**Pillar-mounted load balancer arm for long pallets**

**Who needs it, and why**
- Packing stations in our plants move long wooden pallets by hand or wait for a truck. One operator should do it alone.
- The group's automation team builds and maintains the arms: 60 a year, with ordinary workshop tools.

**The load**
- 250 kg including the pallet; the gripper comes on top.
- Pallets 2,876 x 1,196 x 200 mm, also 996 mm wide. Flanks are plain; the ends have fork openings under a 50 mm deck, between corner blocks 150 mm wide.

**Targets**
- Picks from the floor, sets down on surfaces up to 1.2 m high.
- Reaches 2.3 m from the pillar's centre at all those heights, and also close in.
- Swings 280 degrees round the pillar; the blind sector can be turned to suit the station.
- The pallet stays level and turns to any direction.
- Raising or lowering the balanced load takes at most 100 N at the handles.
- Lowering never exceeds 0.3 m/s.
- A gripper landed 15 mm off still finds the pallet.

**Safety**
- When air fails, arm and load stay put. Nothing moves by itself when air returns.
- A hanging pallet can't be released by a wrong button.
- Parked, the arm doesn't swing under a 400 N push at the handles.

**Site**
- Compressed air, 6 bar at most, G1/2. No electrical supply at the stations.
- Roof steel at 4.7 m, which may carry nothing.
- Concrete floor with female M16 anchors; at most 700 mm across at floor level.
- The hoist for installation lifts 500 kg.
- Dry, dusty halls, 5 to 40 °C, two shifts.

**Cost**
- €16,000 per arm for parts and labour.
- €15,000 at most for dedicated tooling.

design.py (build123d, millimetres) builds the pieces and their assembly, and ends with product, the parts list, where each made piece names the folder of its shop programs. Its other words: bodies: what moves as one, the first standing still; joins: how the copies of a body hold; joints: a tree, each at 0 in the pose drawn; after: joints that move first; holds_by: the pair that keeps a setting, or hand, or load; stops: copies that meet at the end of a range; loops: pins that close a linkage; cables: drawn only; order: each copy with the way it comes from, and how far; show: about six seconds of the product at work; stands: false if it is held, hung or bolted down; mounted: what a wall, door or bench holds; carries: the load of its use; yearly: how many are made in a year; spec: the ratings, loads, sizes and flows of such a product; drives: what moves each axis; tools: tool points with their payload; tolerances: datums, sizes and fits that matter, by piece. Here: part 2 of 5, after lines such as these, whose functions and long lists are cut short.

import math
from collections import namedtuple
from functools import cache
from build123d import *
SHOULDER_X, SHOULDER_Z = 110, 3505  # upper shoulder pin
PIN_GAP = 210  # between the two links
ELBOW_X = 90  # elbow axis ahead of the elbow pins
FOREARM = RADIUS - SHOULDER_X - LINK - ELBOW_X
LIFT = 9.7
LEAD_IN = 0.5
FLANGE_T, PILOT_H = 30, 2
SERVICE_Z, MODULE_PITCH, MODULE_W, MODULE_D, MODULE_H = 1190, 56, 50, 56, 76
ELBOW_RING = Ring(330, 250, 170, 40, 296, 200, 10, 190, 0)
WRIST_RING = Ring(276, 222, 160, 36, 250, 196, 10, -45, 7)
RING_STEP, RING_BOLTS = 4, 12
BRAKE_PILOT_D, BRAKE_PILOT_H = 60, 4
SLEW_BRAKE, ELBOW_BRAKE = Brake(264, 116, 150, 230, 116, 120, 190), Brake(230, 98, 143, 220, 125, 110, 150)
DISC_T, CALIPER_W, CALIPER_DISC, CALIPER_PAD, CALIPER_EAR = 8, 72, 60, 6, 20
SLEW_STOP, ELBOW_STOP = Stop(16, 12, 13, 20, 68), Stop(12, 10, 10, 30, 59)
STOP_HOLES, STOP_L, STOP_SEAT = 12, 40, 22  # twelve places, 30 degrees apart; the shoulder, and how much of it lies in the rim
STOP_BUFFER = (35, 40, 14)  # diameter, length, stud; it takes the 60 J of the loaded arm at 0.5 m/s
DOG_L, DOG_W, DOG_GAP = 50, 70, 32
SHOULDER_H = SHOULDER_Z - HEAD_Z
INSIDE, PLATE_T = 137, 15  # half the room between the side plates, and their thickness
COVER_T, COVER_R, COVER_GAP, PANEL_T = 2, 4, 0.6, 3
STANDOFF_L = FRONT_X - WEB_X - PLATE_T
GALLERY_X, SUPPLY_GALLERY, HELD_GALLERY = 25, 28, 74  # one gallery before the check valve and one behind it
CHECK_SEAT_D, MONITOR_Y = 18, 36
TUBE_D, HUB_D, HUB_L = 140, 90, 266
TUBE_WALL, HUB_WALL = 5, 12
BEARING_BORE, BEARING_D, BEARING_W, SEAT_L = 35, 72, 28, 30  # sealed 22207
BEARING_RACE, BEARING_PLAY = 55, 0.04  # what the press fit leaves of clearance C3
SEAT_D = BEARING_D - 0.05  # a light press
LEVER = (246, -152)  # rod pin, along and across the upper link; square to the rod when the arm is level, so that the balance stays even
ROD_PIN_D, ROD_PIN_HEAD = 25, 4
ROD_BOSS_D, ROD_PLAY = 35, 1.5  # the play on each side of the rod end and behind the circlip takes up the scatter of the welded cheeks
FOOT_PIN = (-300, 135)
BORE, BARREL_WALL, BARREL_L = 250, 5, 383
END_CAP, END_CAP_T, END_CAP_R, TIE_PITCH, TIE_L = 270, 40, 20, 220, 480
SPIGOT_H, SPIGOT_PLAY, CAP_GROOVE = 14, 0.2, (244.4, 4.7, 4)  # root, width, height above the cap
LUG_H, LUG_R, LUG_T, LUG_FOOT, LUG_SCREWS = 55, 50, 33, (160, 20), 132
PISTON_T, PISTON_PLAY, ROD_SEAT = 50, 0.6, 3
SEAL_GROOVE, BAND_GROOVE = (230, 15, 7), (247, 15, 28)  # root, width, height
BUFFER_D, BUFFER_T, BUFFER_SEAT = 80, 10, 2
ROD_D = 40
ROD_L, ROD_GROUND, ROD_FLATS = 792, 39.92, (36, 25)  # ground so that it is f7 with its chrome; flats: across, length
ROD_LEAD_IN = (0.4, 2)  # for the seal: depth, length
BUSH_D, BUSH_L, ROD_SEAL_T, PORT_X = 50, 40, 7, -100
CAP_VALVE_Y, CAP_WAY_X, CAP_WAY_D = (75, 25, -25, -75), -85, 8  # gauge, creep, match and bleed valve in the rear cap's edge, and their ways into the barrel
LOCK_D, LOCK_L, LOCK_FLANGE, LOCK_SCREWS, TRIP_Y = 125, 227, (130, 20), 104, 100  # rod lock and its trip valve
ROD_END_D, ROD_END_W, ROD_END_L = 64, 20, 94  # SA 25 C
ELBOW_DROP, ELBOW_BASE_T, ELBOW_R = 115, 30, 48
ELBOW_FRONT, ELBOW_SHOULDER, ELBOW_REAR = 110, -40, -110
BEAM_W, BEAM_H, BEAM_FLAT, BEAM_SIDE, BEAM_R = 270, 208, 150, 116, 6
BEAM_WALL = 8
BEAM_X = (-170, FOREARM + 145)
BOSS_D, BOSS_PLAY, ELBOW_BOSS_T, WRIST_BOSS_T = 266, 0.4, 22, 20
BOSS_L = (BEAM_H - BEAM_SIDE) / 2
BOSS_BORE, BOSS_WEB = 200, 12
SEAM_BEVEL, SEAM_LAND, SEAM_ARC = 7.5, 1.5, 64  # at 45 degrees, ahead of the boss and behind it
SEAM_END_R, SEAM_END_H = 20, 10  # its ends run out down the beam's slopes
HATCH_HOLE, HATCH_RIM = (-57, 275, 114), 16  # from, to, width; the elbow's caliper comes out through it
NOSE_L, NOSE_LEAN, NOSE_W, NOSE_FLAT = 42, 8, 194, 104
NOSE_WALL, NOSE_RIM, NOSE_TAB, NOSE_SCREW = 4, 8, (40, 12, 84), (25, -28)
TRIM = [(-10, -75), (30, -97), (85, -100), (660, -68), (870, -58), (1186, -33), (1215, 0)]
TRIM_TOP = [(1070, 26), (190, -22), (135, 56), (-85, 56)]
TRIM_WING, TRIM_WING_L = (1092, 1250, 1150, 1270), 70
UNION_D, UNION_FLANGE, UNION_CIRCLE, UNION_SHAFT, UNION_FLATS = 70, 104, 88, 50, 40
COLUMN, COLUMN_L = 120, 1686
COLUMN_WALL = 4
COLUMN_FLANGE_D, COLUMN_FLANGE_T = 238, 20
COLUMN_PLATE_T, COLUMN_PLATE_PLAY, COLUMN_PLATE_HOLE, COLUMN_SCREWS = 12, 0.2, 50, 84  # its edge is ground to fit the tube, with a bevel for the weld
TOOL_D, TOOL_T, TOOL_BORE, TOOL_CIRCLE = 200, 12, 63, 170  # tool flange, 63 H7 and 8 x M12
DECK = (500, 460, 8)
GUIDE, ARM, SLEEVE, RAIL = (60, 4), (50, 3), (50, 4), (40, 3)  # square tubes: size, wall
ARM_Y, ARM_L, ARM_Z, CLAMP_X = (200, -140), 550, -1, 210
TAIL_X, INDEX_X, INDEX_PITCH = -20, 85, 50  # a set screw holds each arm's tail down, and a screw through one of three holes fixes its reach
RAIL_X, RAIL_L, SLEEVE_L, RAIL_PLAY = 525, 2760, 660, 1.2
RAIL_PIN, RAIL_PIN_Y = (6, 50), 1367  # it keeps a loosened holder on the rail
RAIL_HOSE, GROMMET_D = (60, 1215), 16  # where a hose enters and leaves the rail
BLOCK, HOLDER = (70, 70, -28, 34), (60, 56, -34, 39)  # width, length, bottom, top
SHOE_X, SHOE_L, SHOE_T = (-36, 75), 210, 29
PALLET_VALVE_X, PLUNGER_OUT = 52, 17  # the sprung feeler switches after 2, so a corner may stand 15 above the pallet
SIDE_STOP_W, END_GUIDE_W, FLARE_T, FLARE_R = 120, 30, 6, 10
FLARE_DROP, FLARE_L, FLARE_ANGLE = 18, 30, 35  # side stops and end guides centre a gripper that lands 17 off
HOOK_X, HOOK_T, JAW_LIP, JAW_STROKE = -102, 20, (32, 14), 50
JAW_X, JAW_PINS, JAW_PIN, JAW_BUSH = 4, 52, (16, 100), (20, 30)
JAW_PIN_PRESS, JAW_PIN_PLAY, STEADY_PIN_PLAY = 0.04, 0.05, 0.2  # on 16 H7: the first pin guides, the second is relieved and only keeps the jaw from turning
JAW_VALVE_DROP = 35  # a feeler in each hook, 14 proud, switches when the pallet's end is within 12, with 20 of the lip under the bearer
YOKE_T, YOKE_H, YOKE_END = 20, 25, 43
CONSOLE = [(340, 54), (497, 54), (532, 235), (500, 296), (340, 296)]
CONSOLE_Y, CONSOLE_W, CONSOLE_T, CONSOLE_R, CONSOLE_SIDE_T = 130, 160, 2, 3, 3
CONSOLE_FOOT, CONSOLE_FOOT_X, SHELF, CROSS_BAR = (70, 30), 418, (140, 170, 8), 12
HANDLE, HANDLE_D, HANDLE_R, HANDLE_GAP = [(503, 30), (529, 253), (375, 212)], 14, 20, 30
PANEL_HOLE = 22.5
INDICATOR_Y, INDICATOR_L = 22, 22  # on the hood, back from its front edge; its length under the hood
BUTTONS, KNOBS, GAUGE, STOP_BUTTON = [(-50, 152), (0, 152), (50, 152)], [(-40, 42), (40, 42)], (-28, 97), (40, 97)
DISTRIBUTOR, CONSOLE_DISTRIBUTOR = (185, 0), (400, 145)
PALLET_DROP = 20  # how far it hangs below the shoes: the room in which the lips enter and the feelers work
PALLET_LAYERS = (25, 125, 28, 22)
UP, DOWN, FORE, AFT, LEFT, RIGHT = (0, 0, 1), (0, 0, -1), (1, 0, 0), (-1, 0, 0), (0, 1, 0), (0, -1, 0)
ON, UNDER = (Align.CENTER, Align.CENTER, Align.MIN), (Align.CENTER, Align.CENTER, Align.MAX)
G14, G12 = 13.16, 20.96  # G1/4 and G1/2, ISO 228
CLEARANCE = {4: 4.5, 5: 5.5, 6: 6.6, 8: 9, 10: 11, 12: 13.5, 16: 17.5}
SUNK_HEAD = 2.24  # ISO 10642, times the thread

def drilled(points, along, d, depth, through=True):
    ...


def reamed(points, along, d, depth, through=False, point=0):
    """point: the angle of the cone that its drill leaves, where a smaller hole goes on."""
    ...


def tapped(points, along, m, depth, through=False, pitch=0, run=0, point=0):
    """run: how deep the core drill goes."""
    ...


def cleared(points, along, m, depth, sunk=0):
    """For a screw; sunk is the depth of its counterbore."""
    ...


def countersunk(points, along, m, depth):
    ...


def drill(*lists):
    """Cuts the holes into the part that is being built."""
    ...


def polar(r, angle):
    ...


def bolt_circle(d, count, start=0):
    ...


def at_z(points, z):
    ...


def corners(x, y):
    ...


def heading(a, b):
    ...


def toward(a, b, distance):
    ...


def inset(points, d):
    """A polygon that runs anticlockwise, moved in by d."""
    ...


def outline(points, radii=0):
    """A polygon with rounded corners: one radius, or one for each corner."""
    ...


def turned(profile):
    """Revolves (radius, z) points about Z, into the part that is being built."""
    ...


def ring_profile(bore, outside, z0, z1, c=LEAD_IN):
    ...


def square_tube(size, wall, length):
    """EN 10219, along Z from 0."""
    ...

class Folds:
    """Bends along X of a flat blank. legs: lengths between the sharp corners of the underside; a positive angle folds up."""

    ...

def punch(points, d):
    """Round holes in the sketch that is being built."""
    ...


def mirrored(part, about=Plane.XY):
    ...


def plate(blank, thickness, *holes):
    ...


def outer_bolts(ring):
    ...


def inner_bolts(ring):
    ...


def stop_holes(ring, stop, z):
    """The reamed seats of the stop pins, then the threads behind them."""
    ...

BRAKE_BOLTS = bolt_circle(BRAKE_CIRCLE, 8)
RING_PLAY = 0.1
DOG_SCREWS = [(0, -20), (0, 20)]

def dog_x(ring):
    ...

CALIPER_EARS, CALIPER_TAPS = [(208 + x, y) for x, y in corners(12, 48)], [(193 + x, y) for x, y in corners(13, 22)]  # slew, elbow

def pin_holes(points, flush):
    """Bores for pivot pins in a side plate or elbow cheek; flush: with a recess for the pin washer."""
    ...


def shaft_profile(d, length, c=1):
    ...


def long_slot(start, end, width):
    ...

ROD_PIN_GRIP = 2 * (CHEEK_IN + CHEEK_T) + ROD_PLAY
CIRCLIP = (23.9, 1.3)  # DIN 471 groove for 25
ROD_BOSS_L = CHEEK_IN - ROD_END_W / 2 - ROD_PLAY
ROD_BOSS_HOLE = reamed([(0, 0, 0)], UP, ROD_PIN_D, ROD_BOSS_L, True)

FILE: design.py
def rod_pin_profile():
    r, head, groove, end = (ROD_PIN_D - 0.04) / 2, ROD_PIN_D / 2 + 3.5, CIRCLIP[0] / 2, ROD_PIN_GRIP + 4
    return [(0, -end), (r - LEAD_IN, -end), (r, LEAD_IN - end), (r, -ROD_PIN_GRIP - CIRCLIP[1]), (groove, -ROD_PIN_GRIP - CIRCLIP[1]), (groove, -ROD_PIN_GRIP), (r, -ROD_PIN_GRIP),
            (r, 0), (head, 0), (head, ROD_PIN_HEAD - 1), (head - 1, ROD_PIN_HEAD), (0, ROD_PIN_HEAD)]


def make_rod_pin():
    with BuildPart() as part:
        turned(rod_pin_profile())
    return part.part


def make_rod_boss():
    with BuildPart() as part:
        Cylinder(ROD_BOSS_D / 2, ROD_BOSS_L, align=ON)
        drill(ROD_BOSS_HOLE)
    return part.part


# ================================================================ lift cylinder
def rod_pin(angle):
    """The rod pin's place in the head, with the links at that angle."""
    x, h = polar(math.hypot(*LEVER), angle + heading((0, 0), LEVER))
    return (SHOULDER_X + x, SHOULDER_H + h)


def cylinder_length(angle):
    return math.dist(FOOT_PIN, rod_pin(angle))


def stroke(angle):
    """The piston's travel from where it is drawn, to bring the links to that angle."""
    return round(cylinder_length(angle) - cylinder_length(LIFT), 2)


BARREL_Z = LUG_H + END_CAP_T
PISTON_LOW = BARREL_Z + SPIGOT_H + BUFFER_T - BUFFER_SEAT
TIE_RODS = corners(TIE_PITCH / 2, TIE_PITCH / 2)
LUG_Y = HUB_L / 2 - LUG_T / 2
REAR_CAP_TAPS = tapped(at_z(TIE_RODS, -END_CAP_T), UP, 16, END_CAP_T, True) + tapped(at_z(corners(LUG_SCREWS / 2, LUG_Y), -END_CAP_T), UP, 12, 26)
CAP_PORT = tapped([(PORT_X, 0, -END_CAP_T)], UP, G12, 17, True, run=END_CAP_T + SPIGOT_H)
CAP_VALVE_PORTS = tapped([(-END_CAP / 2, y, -END_CAP_T / 2) for y in CAP_VALVE_Y], FORE, G14, 12, run=END_CAP / 2 + CAP_WAY_X + 6, point=118)
CAP_WAYS = drilled([(CAP_WAY_X, y, SPIGOT_H) for y in CAP_VALVE_Y], DOWN, CAP_WAY_D, SPIGOT_H + END_CAP_T / 2, False)
FRONT_CAP_HOLES = cleared(at_z(TIE_RODS, -END_CAP_T), UP, 16, END_CAP_T)
LOCK_TAPS = tapped(at_z(corners(LOCK_SCREWS / 2, LOCK_SCREWS / 2), -END_CAP_T), UP, 12, 28)
TRIP_PORT = tapped([(0, TRIP_Y, -END_CAP_T)], UP, G14, 12, True, run=END_CAP_T + SPIGOT_H)
FRONT_CAP_BORE = reamed([(0, 0, -END_CAP_T)], UP, BUSH_D, END_CAP_T + SPIGOT_H, True)


def flat_cylinder_cap():
    return outline(corners(END_CAP / 2, END_CAP / 2), END_CAP_R)


def cylinder_cap():
    """Z points into the barrel, from the face that it stands on."""
    r, (root, width, height) = (BORE - SPIGOT_PLAY) / 2, CAP_GROOVE
    groove = [(r, height), (root / 2, height), (root / 2, height + width), (r, height + width)]
    with BuildPart() as part:
        extrude(flat_cylinder_cap(), amount=-END_CAP_T)
        turned([(0, 0), (r, 0), *groove, (r, SPIGOT_H - 1), (r - 1, SPIGOT_H), (BUFFER_D / 2 + 0.1, SPIGOT_H), (BUFFER_D / 2 + 0.1, SPIGOT_H - BUFFER_SEAT), (0, SPIGOT_H - BUFFER_SEAT)])
        drill(CAP_PORT)
    return part.part


def make_rear_cap():
    with BuildPart() as part:
        add(cylinder_cap())
        drill(REAR_CAP_TAPS, CAP_VALVE_PORTS, CAP_WAYS)
    return part.part


def make_front_cap():
    with BuildPart() as part:
        add(cylinder_cap())
        drill(FRONT_CAP_HOLES, FRONT_CAP_BORE, LOCK_TAPS, TRIP_PORT)
    return part.part


def barrel_profile():
    bore, r = BORE / 2, BORE / 2 + BARREL_WALL
    return [(bore, 3), (bore + 1, 0), (r, 0), (r, BARREL_L), (bore + 1, BARREL_L), (bore, BARREL_L - 3)]


def make_barrel():
    with BuildPart() as part:
        turned(barrel_profile())
    return part.part


PISTON_TAP = tapped([(0, 0, PISTON_T - ROD_SEAT)], DOWN, 20, 30)


def piston_profile():
    r, seat, c = (BORE - PISTON_PLAY) / 2, ROD_D / 2 + 0.02, LEAD_IN
    grooves = [p for root, width, z in (SEAL_GROOVE, BAND_GROOVE) for p in ((r, z), (root / 2, z), (root / 2, z + width), (r, z + width))]
    return [(0, 0), (r - 1, 0), (r, 1), *grooves, (r, PISTON_T - 1), (r - 1, PISTON_T), (seat + c, PISTON_T), (seat, PISTON_T - c), (seat, PISTON_T - ROD_SEAT), (0, PISTON_T - ROD_SEAT)]


def make_piston():
    with BuildPart() as part:
        turned(piston_profile())
        drill(PISTON_TAP)
    return part.part


ROD_TAPS = tapped([(0, 0, 0)], UP, 20, 40) + tapped([(0, 0, ROD_L)], DOWN, 24, 40, pitch=2)


def piston_rod_profile():
    r, (depth, length) = ROD_GROUND / 2, ROD_LEAD_IN
    return [(0, 0), (r - depth, 0), (r, length), (r, ROD_L - length), (r - depth, ROD_L), (0, ROD_L)]


def make_piston_rod():
    with BuildPart() as part:
        turned(piston_rod_profile())
        with Locations(*[(0, s * (ROD_FLATS[0] + ROD_D) / 2, ROD_L) for s in (-1, 1)]):
            Box(ROD_D, ROD_D, ROD_FLATS[1], align=UNDER, mode=Mode.SUBTRACT)
        drill(ROD_TAPS)
    return part.part


LUG_HOLES = cleared([(s * LUG_SCREWS / 2, LUG_H - LUG_FOOT[1], LUG_T / 2) for s in (-1, 1)], LEFT, 12, LUG_FOOT[1])
LUG_BORE = reamed([(0, 0, LUG_T)], DOWN, SEAT_D, SEAT_L) + drilled([(0, 0, LUG_T)], DOWN, HUB_D - 2 * HUB_WALL, LUG_T)


def flat_cylinder_lug():
    w, sole = LUG_FOOT[0] / 2, LUG_H - LUG_FOOT[1]
    with BuildSketch() as sketch:
        add(outline([(w, LUG_H), (-w, LUG_H), (-w, sole), (-LUG_R, sole), (-LUG_R, 0), (LUG_R, 0), (LUG_R, sole), (w, sole)], [2, 2, 2, 6.5, 0, 0, 6.5, 2]))
        Circle(LUG_R)
    return sketch.sketch


def make_cylinder_lug():
    return plate(flat_cylinder_lug(), LUG_T, LUG_HOLES, LUG_BORE)


# ================================================================ elbow
ELBOW_SCREWS_X, ELBOW_DOWELS_X = (-42, 10, 62), (-72, 92)  # from the elbow axis
ELBOW_FIX_Z = -ELBOW_DROP - ELBOW_BASE_T / 2
CHEEK_PINS = pin_holes([(0, 0), (0, PIN_GAP)], True)
CHEEK_HOLES = countersunk([(ELBOW_X + x, ELBOW_FIX_Z, PLATE_T) for x in ELBOW_SCREWS_X], DOWN, 10, PLATE_T)
CHEEK_DOWELS = reamed([(ELBOW_X + x, ELBOW_FIX_Z, PLATE_T) for x in ELBOW_DOWELS_X], DOWN, 12, PLATE_T, True)


def flat_elbow_cheek():
    front, sole = ELBOW_X + ELBOW_FRONT, -ELBOW_DROP - ELBOW_BASE_T
    shoulder = (front, ELBOW_SHOULDER)
    normal = heading((0, PIN_GAP), shoulder) + math.degrees(math.acos(ELBOW_R / math.dist((0, PIN_GAP), shoulder)))
    tangent = polar(ELBOW_R, normal)
    with BuildSketch() as sketch:
        add(outline([(-ELBOW_R, PIN_GAP), (-ELBOW_R, 0), (0, sole), (front, sole), shoulder, (tangent[0], PIN_GAP + tangent[1])], [0, 60, 4, 4, 30, 0]))
        with Locations((0, PIN_GAP)):
            Circle(ELBOW_R)
    return sketch.sketch


@cache
def make_elbow_cheek_right():
    return plate(flat_elbow_cheek(), PLATE_T, CHEEK_PINS, CHEEK_HOLES, CHEEK_DOWELS)


def make_elbow_cheek_left():
    return mirrored(make_elbow_cheek_right())


ELBOW_RING_HOLES = cleared(at_z(inner_bolts(ELBOW_RING), ELBOW_BASE_T), DOWN, 10, ELBOW_BASE_T, 11)
ELBOW_DOG_HOLES = cleared([(dog_x(ELBOW_RING) + x, y, ELBOW_BASE_T) for x, y in DOG_SCREWS], DOWN, 12, ELBOW_BASE_T, 13)
ELBOW_BRAKE_HOLES = tapped(at_z(BRAKE_BOLTS, ELBOW_BASE_T), DOWN, 10, ELBOW_BASE_T, True) + reamed([(0, 0, ELBOW_BASE_T)], DOWN, BRAKE_PILOT_D, ELBOW_BASE_T, True)
ELBOW_EDGE_HOLES = [h for s in (-1, 1) for h in tapped([(x, s * INSIDE, ELBOW_BASE_T / 2) for x in ELBOW_SCREWS_X], (0, -s, 0), 10, 24)]
ELBOW_DOWELS = [h for s in (-1, 1) for h in reamed([(x, s * INSIDE, ELBOW_BASE_T / 2) for x in ELBOW_DOWELS_X], (0, -s, 0), 12, 22)]


def flat_elbow_base():
    tip = dog_x(ELBOW_RING) + DOG_L / 2
    half = [(tip, DOG_W / 2), (ELBOW_FRONT + 8, DOG_W / 2), (ELBOW_FRONT, INSIDE), (-ELBOW_X, INSIDE), (ELBOW_REAR, 70)]
    return outline(half + [(x, -y) for x, y in half[::-1]], [3, 14, 3, 3, 20, 20, 3, 3, 14, 3])


def make_elbow_base():
    return plate(flat_elbow_base(), ELBOW_BASE_T, ELBOW_RING_HOLES, ELBOW_DOG_HOLES, ELBOW_BRAKE_HOLES, ELBOW_EDGE_HOLES, ELBOW_DOWELS)


# ================================================================ forearm
def octagon(width, flat, height=BEAM_H, side=BEAM_SIDE):
    half = [(width / 2, -side / 2), (width / 2, side / 2), (flat / 2, height / 2), (-flat / 2, height / 2)]
    return half + [(-y, -z) for y, z in half]


BEAM_SECTION = octagon(BEAM_W, BEAM_FLAT)
TRIM_SCREWS = [(-45, 42), (115, 42)]
TRIM_SCREWS += [(620, -28), (1140, 10)]
BEAM_SCREW = (1000, 35)  # it closes a thread for accessories
NOSE_SCREWS = [(BEAM_X[0] + NOSE_SCREW[0], NOSE_SCREW[1]), (BEAM_X[1] - NOSE_SCREW[0], NOSE_SCREW[1])]
HATCH_SCREWS = [(sum(HATCH_HOLE[:2]) / 2 + 130 * k, s * (HATCH_HOLE[2] / 2 + 9)) for s in (-1, 1) for k in (-1, 0, 1)]
BEAM_TRIM_TAPS = [h for s in (-1, 1) for h in tapped([(x, s * BEAM_W / 2, z) for x, z in TRIM_SCREWS], (0, -s, 0), 5, BEAM_WALL, True)]
BEAM_SPARE_TAPS = [h for s in (-1, 1) for h in tapped([(BEAM_SCREW[0], s * BEAM_W / 2, BEAM_SCREW[1])], (0, -s, 0), 5, BEAM_WALL, True)]
BEAM_NOSE_HOLES = [h for s in (-1, 1) for h in cleared([(x, s * BEAM_W / 2, z) for x, z in NOSE_SCREWS], (0, -s, 0), 5, BEAM_WALL)]
BEAM_CALIPER_HOLES = countersunk(at_z(CALIPER_TAPS, BEAM_H / 2), DOWN, 10, BEAM_WALL)
BEAM_HATCH_TAPS = tapped(at_z(HATCH_SCREWS, -BEAM_H / 2), UP, 5, BEAM_WALL, True)


def beam_section():
    with BuildSketch() as sketch:
        add(outline(BEAM_SECTION, BEAM_R))
        add(outline(inset(BEAM_SECTION, BEAM_WALL), 3), mode=Mode.SUBTRACT)
    return sketch.sketch


SEAM_R, SEAM_Z = BOSS_D / 2 + SEAM_BEVEL - SEAM_END_R, BEAM_H / 2 - SEAM_LAND - SEAM_BEVEL


def seam_grooves():
    """The weld grooves in the elbow boss's seat, at the foot of their bevel."""
    with BuildSketch(Plane.XY.offset(SEAM_Z)) as sketch:
        for side in (0, 180):
            with BuildLine():
                arc = CenterArc((0, 0), SEAM_R, side - SEAM_ARC / 2, SEAM_ARC)
            SlotArc(arc, 2 * SEAM_END_R)
    return sketch.sketch


def make_forearm_beam():
    with BuildPart() as part:
        extrude(Plane.YZ.offset(BEAM_X[0]) * beam_section(), amount=BEAM_X[1] - BEAM_X[0])
        with Locations((0, 0, BEAM_H / 2)):
            Cylinder(BOSS_D / 2, BOSS_L, align=UNDER, mode=Mode.SUBTRACT)
        extrude(seam_grooves(), amount=SEAM_BEVEL + SEAM_LAND, taper=45, mode=Mode.SUBTRACT)
        extrude(seam_grooves(), amount=-SEAM_END_H, mode=Mode.SUBTRACT)
        with Locations((FOREARM, 0, -BEAM_H / 2)):
            Cylinder(BOSS_D / 2, BOSS_L, align=ON, mode=Mode.SUBTRACT)
        extrude(Plane.XY.offset(-BEAM_H / 2) * long_slot(*HATCH_HOLE), amount=BEAM_WALL, mode=Mode.SUBTRACT)
        drill(BEAM_TRIM_TAPS, BEAM_SPARE_TAPS, BEAM_NOSE_HOLES, BEAM_CALIPER_HOLES, BEAM_HATCH_TAPS)
    return part.part


def boss_outside(ring, t):
    """From the foot in the beam to the pilot for the ring; z = 0 is the ring's seat."""
    r, pilot, c = (BOSS_D - BOSS_PLAY) / 2, (ring.race - RING_PLAY) / 2, LEAD_IN
    return [(r - c, -t - BOSS_L), (r, c - t - BOSS_L), (r, -t), (ring.outside / 2 - 1, -t), (ring.outside / 2, 1 - t), (ring.outside / 2, -c), (ring.outside / 2 - c, 0),
            (pilot, 0), (pilot, PILOT_H - c), (pilot - c, PILOT_H)]


def elbow_boss_profile():
    return [(BOSS_BORE / 2, -ELBOW_BOSS_T - BOSS_L), *boss_outside(ELBOW_RING, ELBOW_BOSS_T), (BOSS_BORE / 2, PILOT_H)]


WEB_Z = BOSS_WEB - WRIST_BOSS_T - BOSS_L


def wrist_boss_profile():
    hole = UNION_D / 2 + 0.2
    return [(hole, WEB_Z - BOSS_WEB), *boss_outside(WRIST_RING, WRIST_BOSS_T), (BOSS_BORE / 2, PILOT_H), (BOSS_BORE / 2, WEB_Z), (hole + LEAD_IN, WEB_Z), (hole, WEB_Z - LEAD_IN)]


UNION_SCREWS = bolt_circle(UNION_CIRCLE, 4, 45)
ELBOW_BOSS_TAPS = tapped(at_z(outer_bolts(ELBOW_RING), 0), DOWN, 10, ELBOW_BOSS_T, True)
ELBOW_STOP_HOLES = stop_holes(ELBOW_RING, ELBOW_STOP, -ELBOW_BOSS_T / 2)
WRIST_BOSS_TAPS = tapped(at_z(outer_bolts(WRIST_RING), 0), DOWN, 10, 24) + tapped(at_z(UNION_SCREWS, WEB_Z), DOWN, 6, BOSS_WEB, True)


def make_elbow_boss():
    with BuildPart() as part:
        turned(elbow_boss_profile())
        drill(ELBOW_BOSS_TAPS, ELBOW_STOP_HOLES)
    return part.part


def make_wrist_boss():
    with BuildPart() as part:
        turned(wrist_boss_profile())
        drill(WRIST_BOSS_TAPS)
    return part.part


def flat_hatch():
    with BuildSketch() as sketch:
        add(long_slot(HATCH_HOLE[0] - HATCH_RIM, HATCH_HOLE[1] + HATCH_RIM, HATCH_HOLE[2] + 2 * HATCH_RIM))
        punch(HATCH_SCREWS, CLEARANCE[5])
    return sketch.sketch


def make_hatch():
    return plate(flat_hatch(), COVER_T)


TRIM_FOLDS = Folds([BEAM_SIDE / 2], [90 - heading(BEAM_SECTION[1], BEAM_SECTION[2])], COVER_T, COVER_R)

def flat_forearm_cover():
    f, (rear, front, top_rear, top_front) = TRIM_FOLDS, TRIM_WING
    points = [*TRIM, *f.cross(0, front), (top_front, f.y(1, TRIM_WING_L)), (top_rear, f.y(1, TRIM_WING_L)), *f.cross(0, rear, -1), *TRIM_TOP[:2], *[(x, min(z, f.zones[0][0] - 1)) for x, z in TRIM_TOP[2:]]]
    with BuildSketch() as sketch:
        add(outline(points, [60, 50, 150, 0, 0, 40, 0, 0, 0, 5, 30, 0, 0, 25, 25, 8, 3]))
        punch(TRIM_SCREWS, 6)
    return sketch.sketch


@cache
def make_forearm_cover_right():
    with BuildPart() as part:
        TRIM_FOLDS.fold(flat_forearm_cover())
    return part.part


def make_forearm_cover_left():
    return mirrored(make_forearm_cover_right())


NOSE_MOUTH = Plane((0, 0, NOSE_L), x_dir=FORE, z_dir=(0, *polar(1, 90 + NOSE_LEAN))).location.inverse()  # the beam's end, seen from the cap's face
NOSE_SECTION = octagon(NOSE_W, NOSE_FLAT, BEAM_H / math.cos(math.radians(NOSE_LEAN)), BEAM_SIDE / math.cos(math.radians(NOSE_LEAN)))
NOSE_EDGE, NOSE_LAND = 5, 13  # the rim round the end plate, and the land that it is glued to
NOSE_GAP, NOSE_BAND = 0.3, 3  # the seam at the beam, and a straight band in place of a feather edge
INSERT_D, INSERT_L = 6, 8


def make_end_cap():
    """Z runs out of its face, Y up."""
    room, (tab_l, tab_t, tab_h) = inset(BEAM_SECTION, BEAM_WALL + 0.3), NOSE_TAB
    wall_y, mouth, throat = BEAM_W / 2 - BEAM_WALL - 0.3, Plane(NOSE_MOUTH), inset(room, NOSE_WALL)
    band, window = mouth.offset(NOSE_BAND), outline(inset(NOSE_SECTION, NOSE_LAND))
    with BuildPart() as part:
        loft([band * outline(BEAM_SECTION, BEAM_R).face(), outline(NOSE_SECTION, BEAM_R).face()], ruled=True)
        extrude(band * outline(BEAM_SECTION, BEAM_R), amount=NOSE_GAP - NOSE_BAND)
        extrude(band * outline(room, 3), amount=-NOSE_BAND - NOSE_RIM)
        extrude(band * outline(throat), amount=-NOSE_BAND - NOSE_RIM, mode=Mode.SUBTRACT)
        loft([band * outline(throat).face(), Plane.XY.offset(-NOSE_BAND) * window.face()], ruled=True, mode=Mode.SUBTRACT)
        extrude(window, amount=-NOSE_BAND, mode=Mode.SUBTRACT)
        for s in (-1, 1):
            tab = [(s * wall_y, -tab_l + 1), (s * (wall_y - 1), -tab_l), (s * (wall_y - tab_t), -tab_l), (s * (wall_y - tab_t), 16), (s * wall_y, NOSE_BAND)]
            extrude(mouth * (Plane.XZ * outline(tab)), amount=tab_h / 2, both=True)
        drill([h for s in (-1, 1) for h in drilled([(NOSE_MOUTH * Pos(s * wall_y, NOSE_SCREW[1], -NOSE_SCREW[0])).position], (-s, 0, 0), INSERT_D, tab_t)])
    return part.part


def flat_end_plate():
    return outline(inset(NOSE_SECTION, NOSE_EDGE), 4)


def make_end_plate():
    return plate(flat_end_plate(), PANEL_T)


# ================================================================ drop column
COLUMN_RING_HOLES = cleared(at_z(inner_bolts(WRIST_RING), 0), UP, 10, COLUMN_FLANGE_T, 11)
COLUMN_VENTS = drilled([(s * 46, 0, 0) for s in (-1, 1)], UP, 6.6, COLUMN_FLANGE_T + PILOT_H)  # they hold the flange on the mill
COLUMN_BOLTS = corners(COLUMN_SCREWS / 2, COLUMN_SCREWS / 2)
COLUMN_HOLES = cleared(at_z(COLUMN_BOLTS, COLUMN_FLANGE_T + PILOT_H), DOWN, 12, COLUMN_FLANGE_T + PILOT_H, 13)
COLUMN_TAPS = tapped(at_z(COLUMN_BOLTS, COLUMN_PLATE_T), DOWN, 12, COLUMN_PLATE_T, True)
TOOL_BOLTS = [polar(TOOL_CIRCLE / 2, 90 * k + a) for k in range(4) for a in (-15, 15)]
TOOL_TAPS = tapped(at_z(TOOL_BOLTS, 0), UP, 12, TOOL_T, True)


def column_flange_profile():
    r, pilot, t, c = COLUMN_FLANGE_D / 2, (WRIST_RING.bore - RING_PLAY) / 2, COLUMN_FLANGE_T, LEAD_IN
    return [(0, 0), (r - 1, 0), (r, 1), (r, t - c), (r - c, t), (pilot, t), (pilot, t + PILOT_H - c), (pilot - c, t + PILOT_H), (0, t + PILOT_H)]


def union_slot():
    """Drives the rotary union by its flats, and leaves it free to find its own centre."""
    with BuildSketch() as sketch:
        RectangleRounded(UNION_SHAFT + 14, UNION_FLATS + 0.5, 10)
    return sketch.sketch


def make_column_flange():
    with BuildPart() as part:
        turned(column_flange_profile())
        extrude(union_slot(), amount=COLUMN_FLANGE_T + PILOT_H, mode=Mode.SUBTRACT)
        drill(COLUMN_RING_HOLES, COLUMN_HOLES, COLUMN_VENTS)
    return part.part


def flat_column_plate():
    side = COLUMN - 2 * COLUMN_WALL - COLUMN_PLATE_PLAY
    with BuildSketch() as sketch:
        RectangleRounded(side, side, COLUMN_WALL + 1)
        punch([(0, 0)], COLUMN_PLATE_HOLE)
    return sketch.sketch


def make_column_plate():
    return plate(flat_column_plate(), COLUMN_PLATE_T, COLUMN_TAPS)


def make_column_tube():
    return square_tube(COLUMN, COLUMN_WALL, COLUMN_L)


def make_tool_flange():
    with BuildPart() as part:
        turned(ring_profile(TOOL_BORE, TOOL_D, 0, TOOL_T, 1))
        drill(TOOL_TAPS)
    return part.part


# ================================================================ gripper
ARM_PLACES = [(1, ARM_Y[0]), (1, ARM_Y[1]), (-1, -ARM_Y[0]), (-1, -ARM_Y[1])]  # the way each arm points, and its y
DISTRIBUTOR_SCREWS = [(-20, 0), (20, 0)]
DECK_CLAMP_TAPS = tapped([(way * CLAMP_X, way * ARM_Y[0], DECK[2]) for way in (1, -1)] + [(way * TAIL_X, y, DECK[2]) for way, y in ARM_PLACES], DOWN, 8, DECK[2], True)
DECK_INDEX_TAPS = tapped([(way * INDEX_X, y, DECK[2]) for way, y in ARM_PLACES], DOWN, 10, DECK[2], True)
DECK_TAPS = tapped([(DISTRIBUTOR[0] + x, DISTRIBUTOR[1] + y, DECK[2]) for x, y in DISTRIBUTOR_SCREWS], DOWN, 5, DECK[2], True)


def flat_gripper_deck():
    with BuildSketch() as sketch:
        RectangleRounded(DECK[0], DECK[1], 6)
        punch([(0, 0)], TOOL_BORE)
        punch(TOOL_BOLTS, CLEARANCE[12])
    return sketch.sketch


def make_gripper_deck():
    return plate(flat_gripper_deck(), DECK[2], DECK_CLAMP_TAPS, DECK_INDEX_TAPS, DECK_TAPS)


ARM_TAIL = RAIL_X - SLEEVE[0] / 2 - ARM_L
GUIDE_HOLES = drilled([(0, GUIDE[0] / 2, DECK[0] / 2 + x) for x in (TAIL_X, INDEX_X, CLAMP_X)], RIGHT, CLEARANCE[10], GUIDE[1])
ARM_HOLES = drilled([(0, ARM[0] / 2, INDEX_X + k * INDEX_PITCH - ARM_TAIL) for k in range(3)], RIGHT, CLEARANCE[10], ARM[1])
SLEEVE_HOLES = drilled([(SLEEVE[0] / 2, 0, SLEEVE_L / 2 + s * RAIL_HOSE[0]) for s in (-1, 1)], AFT, GROMMET_D, SLEEVE[1])
RAIL_INLETS = drilled([(RAIL[0] / 2, 0, RAIL_L / 2 + s * RAIL_HOSE[0]) for s in (-1, 1)], AFT, GROMMET_D + 2, RAIL[1])
RAIL_OUTLETS = [h for k in (-1, 1) for h in drilled([(k * RAIL[0] / 2, 0, RAIL_L / 2 + s * RAIL_HOSE[1]) for s in (-1, 1)], (-k, 0, 0), GROMMET_D, RAIL[1])]
RAIL_PIN_HOLES = drilled([(-RAIL[0] / 2, 0, RAIL_L / 2 + s * RAIL_PIN_Y) for s in (-1, 1)], FORE, RAIL_PIN[0], RAIL[0])


def drilled_tube(section, length, holes):
    with BuildPart() as part:
        add(square_tube(*section, length))
        drill(holes)
    return part.part


def make_arm_guide():
    return drilled_tube(GUIDE, DECK[0], GUIDE_HOLES)


def make_gripper_arm():
    return drilled_tube(ARM, ARM_L, ARM_HOLES)


def make_rail_sleeve():
    return drilled_tube(SLEEVE, SLEEVE_L, SLEEVE_HOLES)


def make_rail():
    return drilled_tube(RAIL, RAIL_L, RAIL_INLETS + RAIL_OUTLETS + RAIL_PIN_HOLES)


RAIL_HOLE = RAIL[0] + RAIL_PLAY
SHOE_SCREWS = [(-14, 0), (14, 0)]


def clamp_tap(size, m):
    return tapped([(0, size[3], 0)], RIGHT, m, size[3] - RAIL_HOLE / 2, True)


BLOCK_TAPS = clamp_tap(BLOCK, 10)
HOLDER_TAPS = clamp_tap(HOLDER, 8) + tapped([(x, HOLDER[2], z) for x, z in SHOE_SCREWS], LEFT, 8, 1.5 - HOLDER[2] - RAIL_HOLE / 2, True)


def flat_rail_clamp(size):
    width, _, bottom, top = size
    with BuildSketch() as sketch:
        add(outline([(-width / 2, bottom), (width / 2, bottom), (width / 2, top), (-width / 2, top)], 4))
        RectangleRounded(RAIL_HOLE, RAIL_HOLE, 6.5, mode=Mode.SUBTRACT)
    return sketch.sketch


def rail_clamp(size, holes):
    """Z runs along the rail, Y up."""
    with BuildPart() as part:
        extrude(flat_rail_clamp(size), amount=size[1] / 2, both=True)
        chamfer([e for f in part.faces().filter_by(Plane.XY) for w in f.inner_wires() for e in w.edges()], 1)
        drill(holes)
    return part.part


def make_rail_block():
    return rail_clamp(BLOCK, BLOCK_TAPS)


def make_corner_holder():
    return rail_clamp(HOLDER, HOLDER_TAPS)


CARTRIDGE_L, JAW_PORT_Y = 85, 13
SHOE_END, FLARE_SCREW_H, END_GUIDE_X = SHOE_L / 2, 19, SHOE_X[1] - END_GUIDE_W / 2
SIDE_STOP_SCREWS, END_GUIDE_SCREWS = (-40, 40), (-7, 7)
SHOE_HOLES = cleared(at_z(SHOE_SCREWS, 0), UP, 8, SHOE_T, 9)
SHOE_CARTRIDGE = tapped([(JAW_X, SHOE_END, SHOE_T / 2)], RIGHT, 20, 16, pitch=1.5, run=CARTRIDGE_L + 10)
SHOE_BUSHES = reamed([(JAW_X + s * JAW_PINS / 2, SHOE_END, SHOE_T / 2) for s in (-1, 1)], RIGHT, JAW_BUSH[0], JAW_BUSH[1] + 2, point=140)
SHOE_GUIDES = drilled([h.at for h in SHOE_BUSHES], RIGHT, JAW_PIN[0] + 0.5, JAW_PIN[1] - YOKE_T + 3, False)
SHOE_PALLET_VALVE = tapped([(PALLET_VALVE_X, 0, SHOE_T)], DOWN, 10, 15, True, pitch=1, run=SHOE_T)
SHOE_PORT = tapped([(SHOE_X[0], JAW_PORT_Y, SHOE_T / 2)], FORE, 5, 7, run=JAW_X - SHOE_X[0] - 8)
SHOE_STOP_TAPS = tapped([(SHOE_X[1], y, FLARE_SCREW_H) for y in SIDE_STOP_SCREWS], AFT, 6, 16)
SHOE_END_TAPS = tapped([(END_GUIDE_X + x, SHOE_END, FLARE_SCREW_H) for x in END_GUIDE_SCREWS], RIGHT, 6, 16)


def flat_shoe():
    return outline([(SHOE_X[0], -SHOE_END), (SHOE_X[1], -SHOE_END), (SHOE_X[1], SHOE_END), (SHOE_X[0], SHOE_END)], [25, 5, 2, 2])


@cache
def make_shoe_left():
    """X points to the pallet's side, Y to its end."""
    return plate(flat_shoe(), SHOE_T, SHOE_HOLES, SHOE_CARTRIDGE, SHOE_BUSHES, SHOE_GUIDES, SHOE_PALLET_VALVE, SHOE_PORT, SHOE_STOP_TAPS, SHOE_END_TAPS)


def make_shoe_right():
    return mirrored(make_shoe_left(), Plane.XZ)


YOKE_X = (HOOK_X + HOOK_T / 2 - JAW_X, YOKE_END - JAW_X)
JAW_PIN_HOLES = reamed([(s * JAW_PINS / 2, 0, YOKE_T) for s in (-1, 1)], DOWN, JAW_PIN[0], YOKE_T, True)
JAW_SCREW_HOLE = countersunk([(0, 0, YOKE_T)], DOWN, 5, YOKE_T)
JAW_VALVE_TAP = tapped([(YOKE_T, -JAW_VALVE_DROP, HOOK_T / 2)], AFT, 10, YOKE_T, True, pitch=1)


def make_jaw_yoke():
    """Z points away from the shoe, along the axis of the jaw's cylinder."""
    with BuildPart() as part:
        with Locations((sum(YOKE_X) / 2, 0, 0)):
            Box(YOKE_X[1] - YOKE_X[0], YOKE_H, YOKE_T, align=ON)
        drill(JAW_PIN_HOLES, JAW_SCREW_HOLE)
    return part.part


def guide_pin_profile(play):
    """From its tip; the last part is pressed into the yoke."""
    (d, length), c = JAW_PIN, 1
    shank, seat, step = (d - play) / 2, (d + JAW_PIN_PRESS) / 2, length - YOKE_T
    return [(0, 0), (shank - c, 0), (shank, c), (shank, step), (seat, step), (seat, length - c), (seat - c, length), (0, length)]


def make_jaw_pin():
    with BuildPart() as part:
        turned(guide_pin_profile(JAW_PIN_PLAY))
    return part.part


def make_steady_pin():
    with BuildPart() as part:
        turned(guide_pin_profile(STEADY_PIN_PLAY))
    return part.part


def flat_jaw():
    """X points away from the pallet's end, Y up from the shoe's underside. The lip's tip is tapered both ways, to find the opening."""
    (reach, t), lip = JAW_LIP, -PALLET_DROP - sum(PALLET_LAYERS[2:])
    points = [(0, SHOE_T), (0, lip), (6 - reach, lip), (-reach, lip - 2), (-reach, lip - 6), (14 - reach, lip - t), (YOKE_T, lip - t), (YOKE_T, SHOE_T)]
    return outline(points, [2, 2, 0, 0, 0, 0, 10, 2])


def make_jaw():
    return plate(flat_jaw(), HOOK_T, JAW_VALVE_TAP)


FLARE_FOLDS = Folds([SHOE_T + FLARE_DROP], [FLARE_ANGLE], FLARE_T, FLARE_R)


def flat_flare(width, screws):
    """Y runs down from the shoe's top."""
    end = FLARE_FOLDS.y(1, FLARE_L)
    with BuildSketch() as sketch:
        add(outline([(-width / 2, 0), (width / 2, 0), (width / 2, end), (-width / 2, end)], 3))
        punch([(x, SHOE_T - FLARE_SCREW_H) for x in screws], CLEARANCE[6])
    return sketch.sketch


def make_side_stop():
    with BuildPart() as part:
        FLARE_FOLDS.fold(flat_flare(SIDE_STOP_W, SIDE_STOP_SCREWS))
    return part.part


def make_end_guide():
    with BuildPart() as part:
        FLARE_FOLDS.fold(flat_flare(END_GUIDE_W, END_GUIDE_SCREWS))
    return part.part


# ================================================================ console
CONSOLE_FOOT_H = CONSOLE[0][1] - SHELF[2] - ARM_Z - ARM[0] / 2
SHELF_TAPS = tapped(at_z(corners(45, 68), SHELF[2]), DOWN, 6, SHELF[2], True)
SHELF_DISTRIBUTOR_TAPS = tapped([(CONSOLE_DISTRIBUTOR[0] - CONSOLE_FOOT_X, CONSOLE_DISTRIBUTOR[1] - CONSOLE_Y + x, SHELF[2]) for x, _ in DISTRIBUTOR_SCREWS], DOWN, 5, SHELF[2], True)
TRAY_FOLDS = Folds([math.dist(*CONSOLE[0:2]), math.dist(*CONSOLE[1:3])], [heading(*CONSOLE[1:3]), heading(*CONSOLE[2:4]) - heading(*CONSOLE[1:3])], CONSOLE_T, CONSOLE_R)
HOOD_FOLDS = Folds([math.dist(*CONSOLE[3:5])], [90], CONSOLE_T, CONSOLE_R)
HOOD_SCREWS = (72, 200)  # back from the hood's front edge, and down from its top
HOOD_SCREW_Y = (-55, 55)
CONSOLE_HOSES = (-50, 65, 36)  # across, along, diameter
STAY = (toward(HANDLE[2], HANDLE[1], 12), toward(HANDLE[0], HANDLE[1], 22))  # it closes the handle's triangle
STAY_MITRES = [round(90 + heading(*STAY) - heading(a, HANDLE[1]), 1) for a in (HANDLE[2], HANDLE[0])]
STAY_ENDS = [round(x + way * HANDLE_D / 2 / math.cos(math.radians(m)), 2) for x, way, m in zip((0, math.dist(*STAY)), (1, -1), STAY_MITRES)]
HANDLE_FIX = [toward(HANDLE[1], HANDLE[2], 45), toward(HANDLE[2], HANDLE[1], 40), toward(*STAY, 150)]  # posts
CROSS_BAR_TAPS = tapped([(CROSS_BAR / 2, 0, CONSOLE_W / 2 + y) for y in HOOD_SCREW_Y], AFT, 5, CROSS_BAR, True)


def make_console_foot():
    with BuildPart() as part:
        Box(*CONSOLE_FOOT, CONSOLE_FOOT_H, align=ON)
    return part.part


def flat_console_shelf():
    with BuildSketch() as sketch:
        RectangleRounded(SHELF[0], SHELF[1], 6)
        punch([(CONSOLE[0][0] + CONSOLE_HOSES[1] - CONSOLE_FOOT_X, CONSOLE_HOSES[0])], CONSOLE_HOSES[2] + 8)
    return sketch.sketch


def make_console_shelf():
    return plate(flat_console_shelf(), SHELF[2], SHELF_TAPS, SHELF_DISTRIBUTOR_TAPS)


def flat_console_tray():
    """Bottom, front and the chamfer above it; X runs against the gripper's y."""
    f, half = TRAY_FOLDS, CONSOLE_W / 2
    end = f.y(2, math.dist(*CONSOLE[2:4]) - 1.5)
    with BuildSketch() as sketch:
        add(outline([(-half, 0), (half, 0), (half, end), (-half, end)]))
        punch([(-y, f.y(1, s)) for y, s in (*BUTTONS, *KNOBS, GAUGE, STOP_BUTTON)], PANEL_HOLE)
        for hole in SHELF_TAPS + SHELF_DISTRIBUTOR_TAPS:
            punch([(-hole.at[1], CONSOLE_FOOT_X + hole.at[0] - CONSOLE[0][0])], hole.d + 1)
        punch([(-CONSOLE_HOSES[0], CONSOLE_HOSES[1])], CONSOLE_HOSES[2])
    return sketch.sketch


def make_console_tray():
    with BuildPart() as part:
        TRAY_FOLDS.fold(flat_console_tray())
    return part.part


def flat_console_hood():
    f, half = HOOD_FOLDS, CONSOLE_W / 2 - 0.5
    end = f.y(1, CONSOLE[4][1] - CONSOLE[0][1] - CONSOLE_T - 0.5)
    with BuildSketch() as sketch:
        add(outline([(-half, 1.5), (half, 1.5), (half, end), (-half, end)], 2))
        punch([(y, v) for y in HOOD_SCREW_Y for v in (HOOD_SCREWS[0], f.y(1, HOOD_SCREWS[1]))], 6)
        punch([(0, INDICATOR_Y)], PANEL_HOLE)
    return sketch.sketch


def make_console_hood():
    with BuildPart() as part:
        HOOD_FOLDS.fold(flat_console_hood())
    return part.part


def flat_console_side():
    with BuildSketch() as sketch:
        add(outline(CONSOLE, CONSOLE_R + CONSOLE_T))
        punch(HANDLE_FIX, 7)
    return sketch.sketch


def make_console_side():
    return plate(flat_console_side(), CONSOLE_SIDE_T)


def make_cross_bar():
    with BuildPart() as part:
        Box(CROSS_BAR, CROSS_BAR, CONSOLE_W, align=ON)
        drill(CROSS_BAR_TAPS)
    return part.part


def make_handle():
    with BuildPart() as part:
        with BuildLine() as path:
            FilletPolyline(*HANDLE, radius=HANDLE_R)
        with BuildSketch(Plane((*HANDLE[0], 0), z_dir=(*polar(1, heading(*HANDLE[:2])), 0))):
            Circle(HANDLE_D / 2)
        sweep(path=path.wire())
    return part.part


def make_handle_stay():
    with BuildPart() as part:
        with BuildSketch(Plane.YZ):
            Circle(HANDLE_D / 2)
        extrude(amount=math.dist(*STAY))
        for x, mitre, keep in zip(STAY_ENDS, STAY_MITRES, (Keep.TOP, Keep.BOTTOM)):
            split(bisect_by=Plane((x, 0, 0), z_dir=(*polar(1, -mitre), 0)), keep=keep)
    return part.part


POST_TAP = tapped([(0, 0, 0)], UP, 6, 12)


def make_handle_post():
    with BuildPart() as part:
        Cylinder(HANDLE_D / 2, HANDLE_GAP, align=ON)
        drill(POST_TAP)
    return part.part


# ================================================================ standard parts
def hexagon(across_flats, z0, z1, mode=Mode.ADD):
    add(Solid.extrude(Face(Wire.make_polygon(at_z(bolt_circle(across_flats / math.cos(math.pi / 6), 6), z0))), (0, 0, z1 - z0)), mode=mode)


def shank(m, length):
    return [(0, -length), (m / 2 - 0.6, -length), (m / 2, 0.6 - length)]


def make_cap_screw(m, length):
    """ISO 4762"""
    head, key = {5: (8.5, 4), 6: (10, 5), 8: (13, 6), 10: (16, 8), 12: (18, 10)}[m]
    with BuildPart() as part:
        turned([*shank(m, length), (m / 2, 0), (head / 2, 0), (head / 2, 0.9 * m), (head / 2 - 0.1 * m, m), (0, m)])
        hexagon(key, 0.45 * m, m, Mode.SUBTRACT)
    return part.part


def make_sunk_screw(m, length):
    """ISO 10642"""
    with BuildPart() as part:
        turned([*shank(m, length), (m / 2, (1 - SUNK_HEAD) * m / 2), (SUNK_HEAD * m / 2, 0), (0, 0)])
        hexagon({5: 3, 6: 4, 8: 5, 10: 6, 12: 8}[m], -0.38 * m, 0, Mode.SUBTRACT)
    return part.part


def make_button_screw(m, length):
    """ISO 7380"""
    with BuildPart() as part:
        turned([*shank(m, length), (m / 2, 0), (0.95 * m, 0), (0.95 * m, 0.08 * m), (0.8 * m, 0.3 * m), (0.42 * m, 0.55 * m), (0, 0.55 * m)])
        hexagon(0.6 * m, 0.22 * m, 0.55 * m, Mode.SUBTRACT)
    return part.part


def make_hex_bolt(m, length):
    """ISO 4017"""
    with BuildPart() as part:
        turned([*shank(m, length), (m / 2, 0), (0, 0)])
        hexagon(1.6 * m, 0, 0.64 * m)
    return part.part


def make_stud(m, length, key=0):
    """A threaded rod, or with a key size a set screw, ISO 4026."""
    with BuildPart() as part:
        turned([*shank(m, length), (m / 2, 0), (0, 0)])
        if key:
            hexagon(key, -0.45 * m, 0, Mode.SUBTRACT)
    return part.part


def make_nut(m, across_flats, height):
    with BuildPart() as part:
        hexagon(across_flats, 0, height)
        Cylinder(m / 2, height, align=ON, mode=Mode.SUBTRACT)
    return part.part


def make_sleeve(bore, outside, length, c=0.3):
    """Washers, bushes, bands and bearing rings."""
    with BuildPart() as part:
        turned(ring_profile(bore, outside, 0, length, c))
    return part.part


def make_insert():
    with BuildPart() as part:
        turned(ring_profile(5, INSERT_D, -INSERT_L, 0, 0.1))
    return part.part


def make_dowel(d, length):
    """ISO 2338"""
    with BuildPart() as part:
        turned(shaft_profile(d, length, d / 10))
    return part.part


def make_o_ring(bore, cord):
    with BuildPart() as part:
        Torus((bore + cord) / 2, cord / 2)
    return part.part


def make_circlip():
    """DIN 471, 25 x 1.2"""
    with BuildPart() as part:
        with BuildSketch():
            Circle(ROD_PIN_D / 2 + 3)
            Circle(CIRCLIP[0] / 2, mode=Mode.SUBTRACT)
            Rectangle(ROD_PIN_D, 3, align=(Align.MIN, Align.CENTER), mode=Mode.SUBTRACT)
        extrude(amount=1.2)
    return part.part


def make_standoff():
    with BuildPart() as part:
        hexagon(8, 0, STANDOFF_L)
        turned([*shank(5, 10), (2.5, 0), (0, 0)])
        drill(drilled([(0, 0, STANDOFF_L)], DOWN, 5, 14))
    return part.part


# ================================================================ bought units
def ring_screw_holes(ring):
    return cleared(at_z(outer_bolts(ring), ring.height - RING_STEP), DOWN, ring.screw, ring.height - RING_STEP, ring.screw + 1)


def ring_taps(ring):
    return tapped(at_z(inner_bolts(ring), ring.height), DOWN, ring.screw, ring.height - RING_STEP, True)


def make_outer_ring(ring):
    """Four-point slewing ring with its grease nipple."""
    height = ring.height - RING_STEP
    with BuildPart() as part:
        turned(ring_profile(ring.race, ring.outside, 0, height, 1))
        if ring.lip:
            turned(ring_profile(ring.outside - 4, ring.outside + 2 * ring.lip, height - ring.lip, height))
        drill(ring_screw_holes(ring))
        with Locations(Plane((*polar(ring.outside / 2 - 1, ring.nipple), height - 7 - ring.lip), z_dir=(*polar(1, ring.nipple), 0))):
            Cylinder(4.5, 5, align=ON)
            Cylinder(3, 12, align=ON)
    return part.part


def make_inner_ring(ring):
    with BuildPart() as part:
        turned(ring_profile(ring.bore, ring.race - BEARING_PLAY, RING_STEP, ring.height, 1))
        drill(ring_taps(ring))
    return part.part


def make_stop_pin(stop):
    """ISO 7379; the origin is the end of its shoulder."""
    r, head, top = stop.pin / 2 - 0.02, 0.75 * stop.pin, STOP_L + stop.thread - 1
    with BuildPart() as part:
        turned([*shank(stop.thread, stop.thread + 6), (stop.thread / 2, 0), (r - 0.2, 0), (r, 0.2), (r, STOP_L), (head, STOP_L), (head, top - 1), (head - 1, top), (0, top)])
        hexagon(stop.pin / 2, top - 5, top, Mode.SUBTRACT)
    return part.part


def make_stop_buffer():
    d, length, stud = STOP_BUFFER
    with BuildPart() as part:
        turned([*shank(8, stud), (4, 0), (d / 2, 0), (d / 2, length - 3), (d / 2 - 3, length), (0, length)])
    return part.part


CALIPER_HOLES = cleared(at_z(CALIPER_EARS, CALIPER_EAR), DOWN, 12, CALIPER_EAR)
CALIPER_THREADS = tapped(at_z(CALIPER_TAPS, 0), UP, 10, 24)
SLEW_BRAKE_PORT = ((SLEW_BRAKE.chamber_x, SLEW_BRAKE.chamber_d / 2 + 16, SLEW_BRAKE.top - 65), LEFT, 6)
ELBOW_BRAKE_PORTS = [((ELBOW_BRAKE.chamber_x + 50 * k, 44, ELBOW_BRAKE.top - 22), (k, 0, 0), 6) for k in (-1, 1)]  # on to the brake valve, and in


def port(at, way, hose, length=20):
    """A push-in port on the unit that is being built; at is its mouth."""
    with Locations(Plane(at, z_dir=way)):
        Cylinder(hose / 2 + 3.5, length, align=UNDER)
        Cylinder(hose / 2 + 0.2, 10, align=UNDER, mode=Mode.SUBTRACT)


def caliper(brake, ports):
    """Springs close it, air opens it. The origin lies on the disc's axis, in the face that it is screwed to."""
    low, high = CALIPER_DISC - CALIPER_PAD, CALIPER_DISC + DISC_T + CALIPER_PAD
    nose, throat, top = brake.pad - 18, brake.disc / 2 + 6, high + 16
    with BuildPart() as part:
        with BuildSketch(Plane.XZ):
            add(outline([(brake.heel, 0), (brake.back, 0), (brake.back, top - 20), (brake.back - 20, top), (nose, top), (nose, high), (throat, high), (throat, low), (nose, low), (nose, low - 13), (brake.heel, low - 13)]))
        extrude(amount=CALIPER_W / 2, both=True)
        with Locations((brake.chamber_x, 0, top)):
            Cylinder(brake.chamber_d / 2, brake.top - top, align=ON)
        fillet(part.edges().group_by(Axis.Z)[-1], 10)
        for mouth, way, hose in ports:
            port(mouth, way, hose, 28)
    return part.part


def make_brake_caliper():
    with BuildPart() as part:
        add(caliper(SLEW_BRAKE, [SLEW_BRAKE_PORT]))
        extrude(outline(inset(CALIPER_EARS, -12), 10), amount=CALIPER_EAR)
        drill(CALIPER_HOLES)
    return part.part


def make_elbow_caliper():
    with BuildPart() as part:
        add(caliper(ELBOW_BRAKE, ELBOW_BRAKE_PORTS))
        drill(CALIPER_THREADS)
    return part.part


def make_brake_pad():
    with BuildPart() as part:
        with BuildSketch():
            RectangleRounded(30, 64, 8)
        extrude(amount=CALIPER_PAD)
    return part.part


LOCK_HOLES = cleared(at_z(corners(LOCK_SCREWS / 2, LOCK_SCREWS / 2), LOCK_FLANGE[1]), DOWN, 12, LOCK_FLANGE[1])
LOCK_PORT = tapped([(-LOCK_D / 2 - 4, 0, 100)], FORE, G14, 12)


def make_rod_lock():
    """Springs clamp it on the rod, both ways; air frees it."""
    with BuildPart() as part:
        with BuildSketch():
            RectangleRounded(LOCK_FLANGE[0], LOCK_FLANGE[0], 10)
        extrude(amount=LOCK_FLANGE[1])
        Cylinder(LOCK_D / 2, LOCK_L, align=ON)
        chamfer(part.edges().group_by(Axis.Z)[-1], 5)
        with Locations(Plane(LOCK_PORT[0].at, z_dir=FORE)):
            Cylinder(14, 10, align=ON)
        drill(LOCK_HOLES, LOCK_PORT, drilled([(0, 0, 0)], UP, ROD_D + 0.4, LOCK_L))
    return part.part


def make_piston_seal():
    """Its lips point down, toward the pressure; the outer one is drawn into the barrel that it presses on."""
    root, bore, h = SEAL_GROOVE[0] / 2, BORE / 2, SEAL_GROOVE[1] - 1
    with BuildPart() as part:
        turned([(root, 0), (root + 2, 0), (root + 3.5, 8), (bore - 3.5, 8), (bore - 1.6, 0), (bore + 0.4, 0), (bore - 0.7, 7), (bore - 0.7, h), (root, h)])
    return part.part


ROD_END_BALL = 35.5


def make_rod_end():
    """Y runs along its pin, -Z along the rod."""
    with BuildPart() as part:
        Cylinder(ROD_END_D / 2, ROD_END_W - 3, rotation=(90, 0, 0))
        turned([*shank(24, ROD_END_L), (12, -38), (8, -28), (0, -28)])
        Cylinder(ROD_END_BALL / 2 + 0.03, ROD_END_W, rotation=(90, 0, 0), mode=Mode.SUBTRACT)
    return part.part


def make_fitting(thread, stud, hose, height, reach=0):
    """Push-in fitting; with reach, an elbow whose mouth looks along X."""
    r = hose / 2 + 3.5 if thread > 5 else 4
    with BuildPart() as part:
        turned([*shank(thread, stud), (thread / 2, 0), (r, 0), (r, height + r * bool(reach)), (0, height + r * bool(reach))])
        hexagon(round(thread + 3), 0, 5)
        if reach:
            with Locations(Plane((reach, 0, height), z_dir=FORE)):
                Cylinder(r - 0.3, reach, align=UNDER)
                Cylinder(hose / 2 + 0.2, reach, align=UNDER, mode=Mode.SUBTRACT)
        drill(drilled([(0, 0, -stud)], UP, min(hose + 0.4, 0.6 * thread), stud + height + bool(reach)))
        if not reach:
            drill(drilled([(0, 0, height)], DOWN, hose + 0.4, 10))
    return part.part


def make_nipple():
    """A thread on each side of its hexagon."""
    half = (MODULE_PITCH - MODULE_W) / 2
    with BuildPart() as part:
        turned(ring_profile(14, G12, -half - 12, half + 12))
        hexagon(27, -half, half)
        drill(drilled([(0, 0, -half)], UP, 14, 2 * half))
    return part.part


def make_silencer():
    with BuildPart() as part:
        turned([*shank(G14, 9), (G14 / 2, 0), (8, 0), (8, 16), (6, 20), (0, 20)])
        hexagon(17, 0, 5)
    return part.part


def make_plug():
    with BuildPart() as part:
        turned([*shank(G14, 9), (G14 / 2, 0), (0, 0)])
        hexagon(17, 0, 6)
    return part.part


def make_valve(thread, stud, d, height, ports=None, knob=0):
    """A valve that screws into its port. ports: (mouth, way, hose) by name."""
    with BuildPart() as part:
        turned([*shank(thread, stud), (thread / 2, 0), (d / 2 - 2, 0), (d / 2, 2), (d / 2, 0.6 * height), (0.4 * d, 0.7 * height), (0.4 * d, height), (0, height)])
        if knob:
            turned([(0, height), (8, height), (8, height + 6), (16, height + 6), (15, height + knob), (0, height + knob)])
        for mouth, way, hose in (ports or {}).values():
            port(mouth, way, hose, 24)
        drill(drilled([(0, 0, -stud)], UP, 0.55 * thread, stud + 4))
    return part.part


def make_check_valve():
    """A cartridge whose nose seals between the two galleries; it is drawn open, without its poppet"""
    nose, seat, end = CHECK_SEAT_D / 2 - 0.03, -SUPPLY_GALLERY - 12, 16 - HELD_GALLERY
    with BuildPart() as part:
        turned([(0, end), (nose - 1, end), (nose, end + 1), (nose, seat), (7.5, seat), (7.5, -13), (G12 / 2, -13), (G12 / 2, 0), (0, 0)])
        hexagon(27, 0, 8)
        drill(drilled([(0, 0, end)], UP, 11, 7 - SUPPLY_GALLERY - end), drilled([(0, -10, -SUPPLY_GALLERY)], LEFT, 10, 20))
    return part.part

def make_cylinder_gauge():
    with BuildPart() as part:
        turned([*shank(G14, 10), (G14 / 2, 0), (7, 0), (7, 10), (20, 10), (20, 34), (18, 34), (18, 32), (0, 32)])
        hexagon(14, 0, 10)
        drill(drilled([(0, 0, -10)], UP, 3, 14))
    return part.part


def make_plunger_valve(reach, height, ports):
    """It screws into M10 x 1; reach: to the tip of its sprung plunger, which is drawn in one piece with it"""
    with BuildPart() as part:
        turned([(0, -reach), (2, -reach), (3, 1 - reach), (3, -12), (5, -12), (5, 0), (7, 0), (7, height - 8), (3, height), (0, height)])
        for mouth, way, hose in ports.values():
            port(mouth, way, hose, 14)
    return part.part


PILOT_VALVE = (G14, 8, 44, 44)  # thread, stud, diameter and height of the monitor and of creep, match and lock valve


def end_ports(start, **hoses):
    """In a pilot valve's end, so that it can be screwed in beside its neighbours."""
    return {name: ((*point, PILOT_VALVE[3] + 14), UP, hose) for point, (name, hose) in zip(bolt_circle(20, len(hoses), start), hoses.items())}


SUPPLY_ELBOW = (18, 22)  # height, reach
REGULATOR_PORTS = {"cylinder": ((-50, 0, 20), AFT, 12), "exhaust": ((-50, 0, 46), AFT, 12), "pilot": ((0, 0, 128), UP, 6), "reference": ((0, 44, 102), LEFT, 4), "feedback": ((0, -44, 92), RIGHT, 4)}
BRAKE_VALVE_PORTS = {"slew": ((-40, 0, 12), AFT, 6), "run": ((-40, 0, 30), AFT, 6), "pilot": ((8, 0, 82), UP, 6), "monitor": ((-8, 0, 82), UP, 6)}
MONITOR_PORTS = end_ports(-45, reference=4, brake=6, onward=4)
BLOCK_VALVE_PORTS = {"regulator": ((44, 0, 19), FORE, 12), "bypass": ((-42, -7, 24), AFT, 6), "pilot": ((-42, 7, 24), AFT, 6), "onward": ((0, -42, 19), RIGHT, 6), "feedback": ((0, 42, 19), LEFT, 4)}
CREEP_VALVE_PORTS = end_ports(0, onward=6, run=6, bypass=6)
MATCH_VALVE_PORTS = end_ports(0, run=6, out=6, reference=4, onward=6)
TRIP_VALVE_PORTS = {"in": ((-36, 0, 14), AFT, 6), "out": ((-36, 0, 34), AFT, 6)}
LOCK_VALVE_PORTS = end_ports(90, set=6, run=6)
PALLET_VALVE_PORTS = {"in": ((14, 0, 22), FORE, 4), "out": ((14, 0, 8), FORE, 4)}
JAW_VALVE_PORTS = {"in": ((14, 0, 6), FORE, 4), "out": ((14, 0, 18), FORE, 4)}
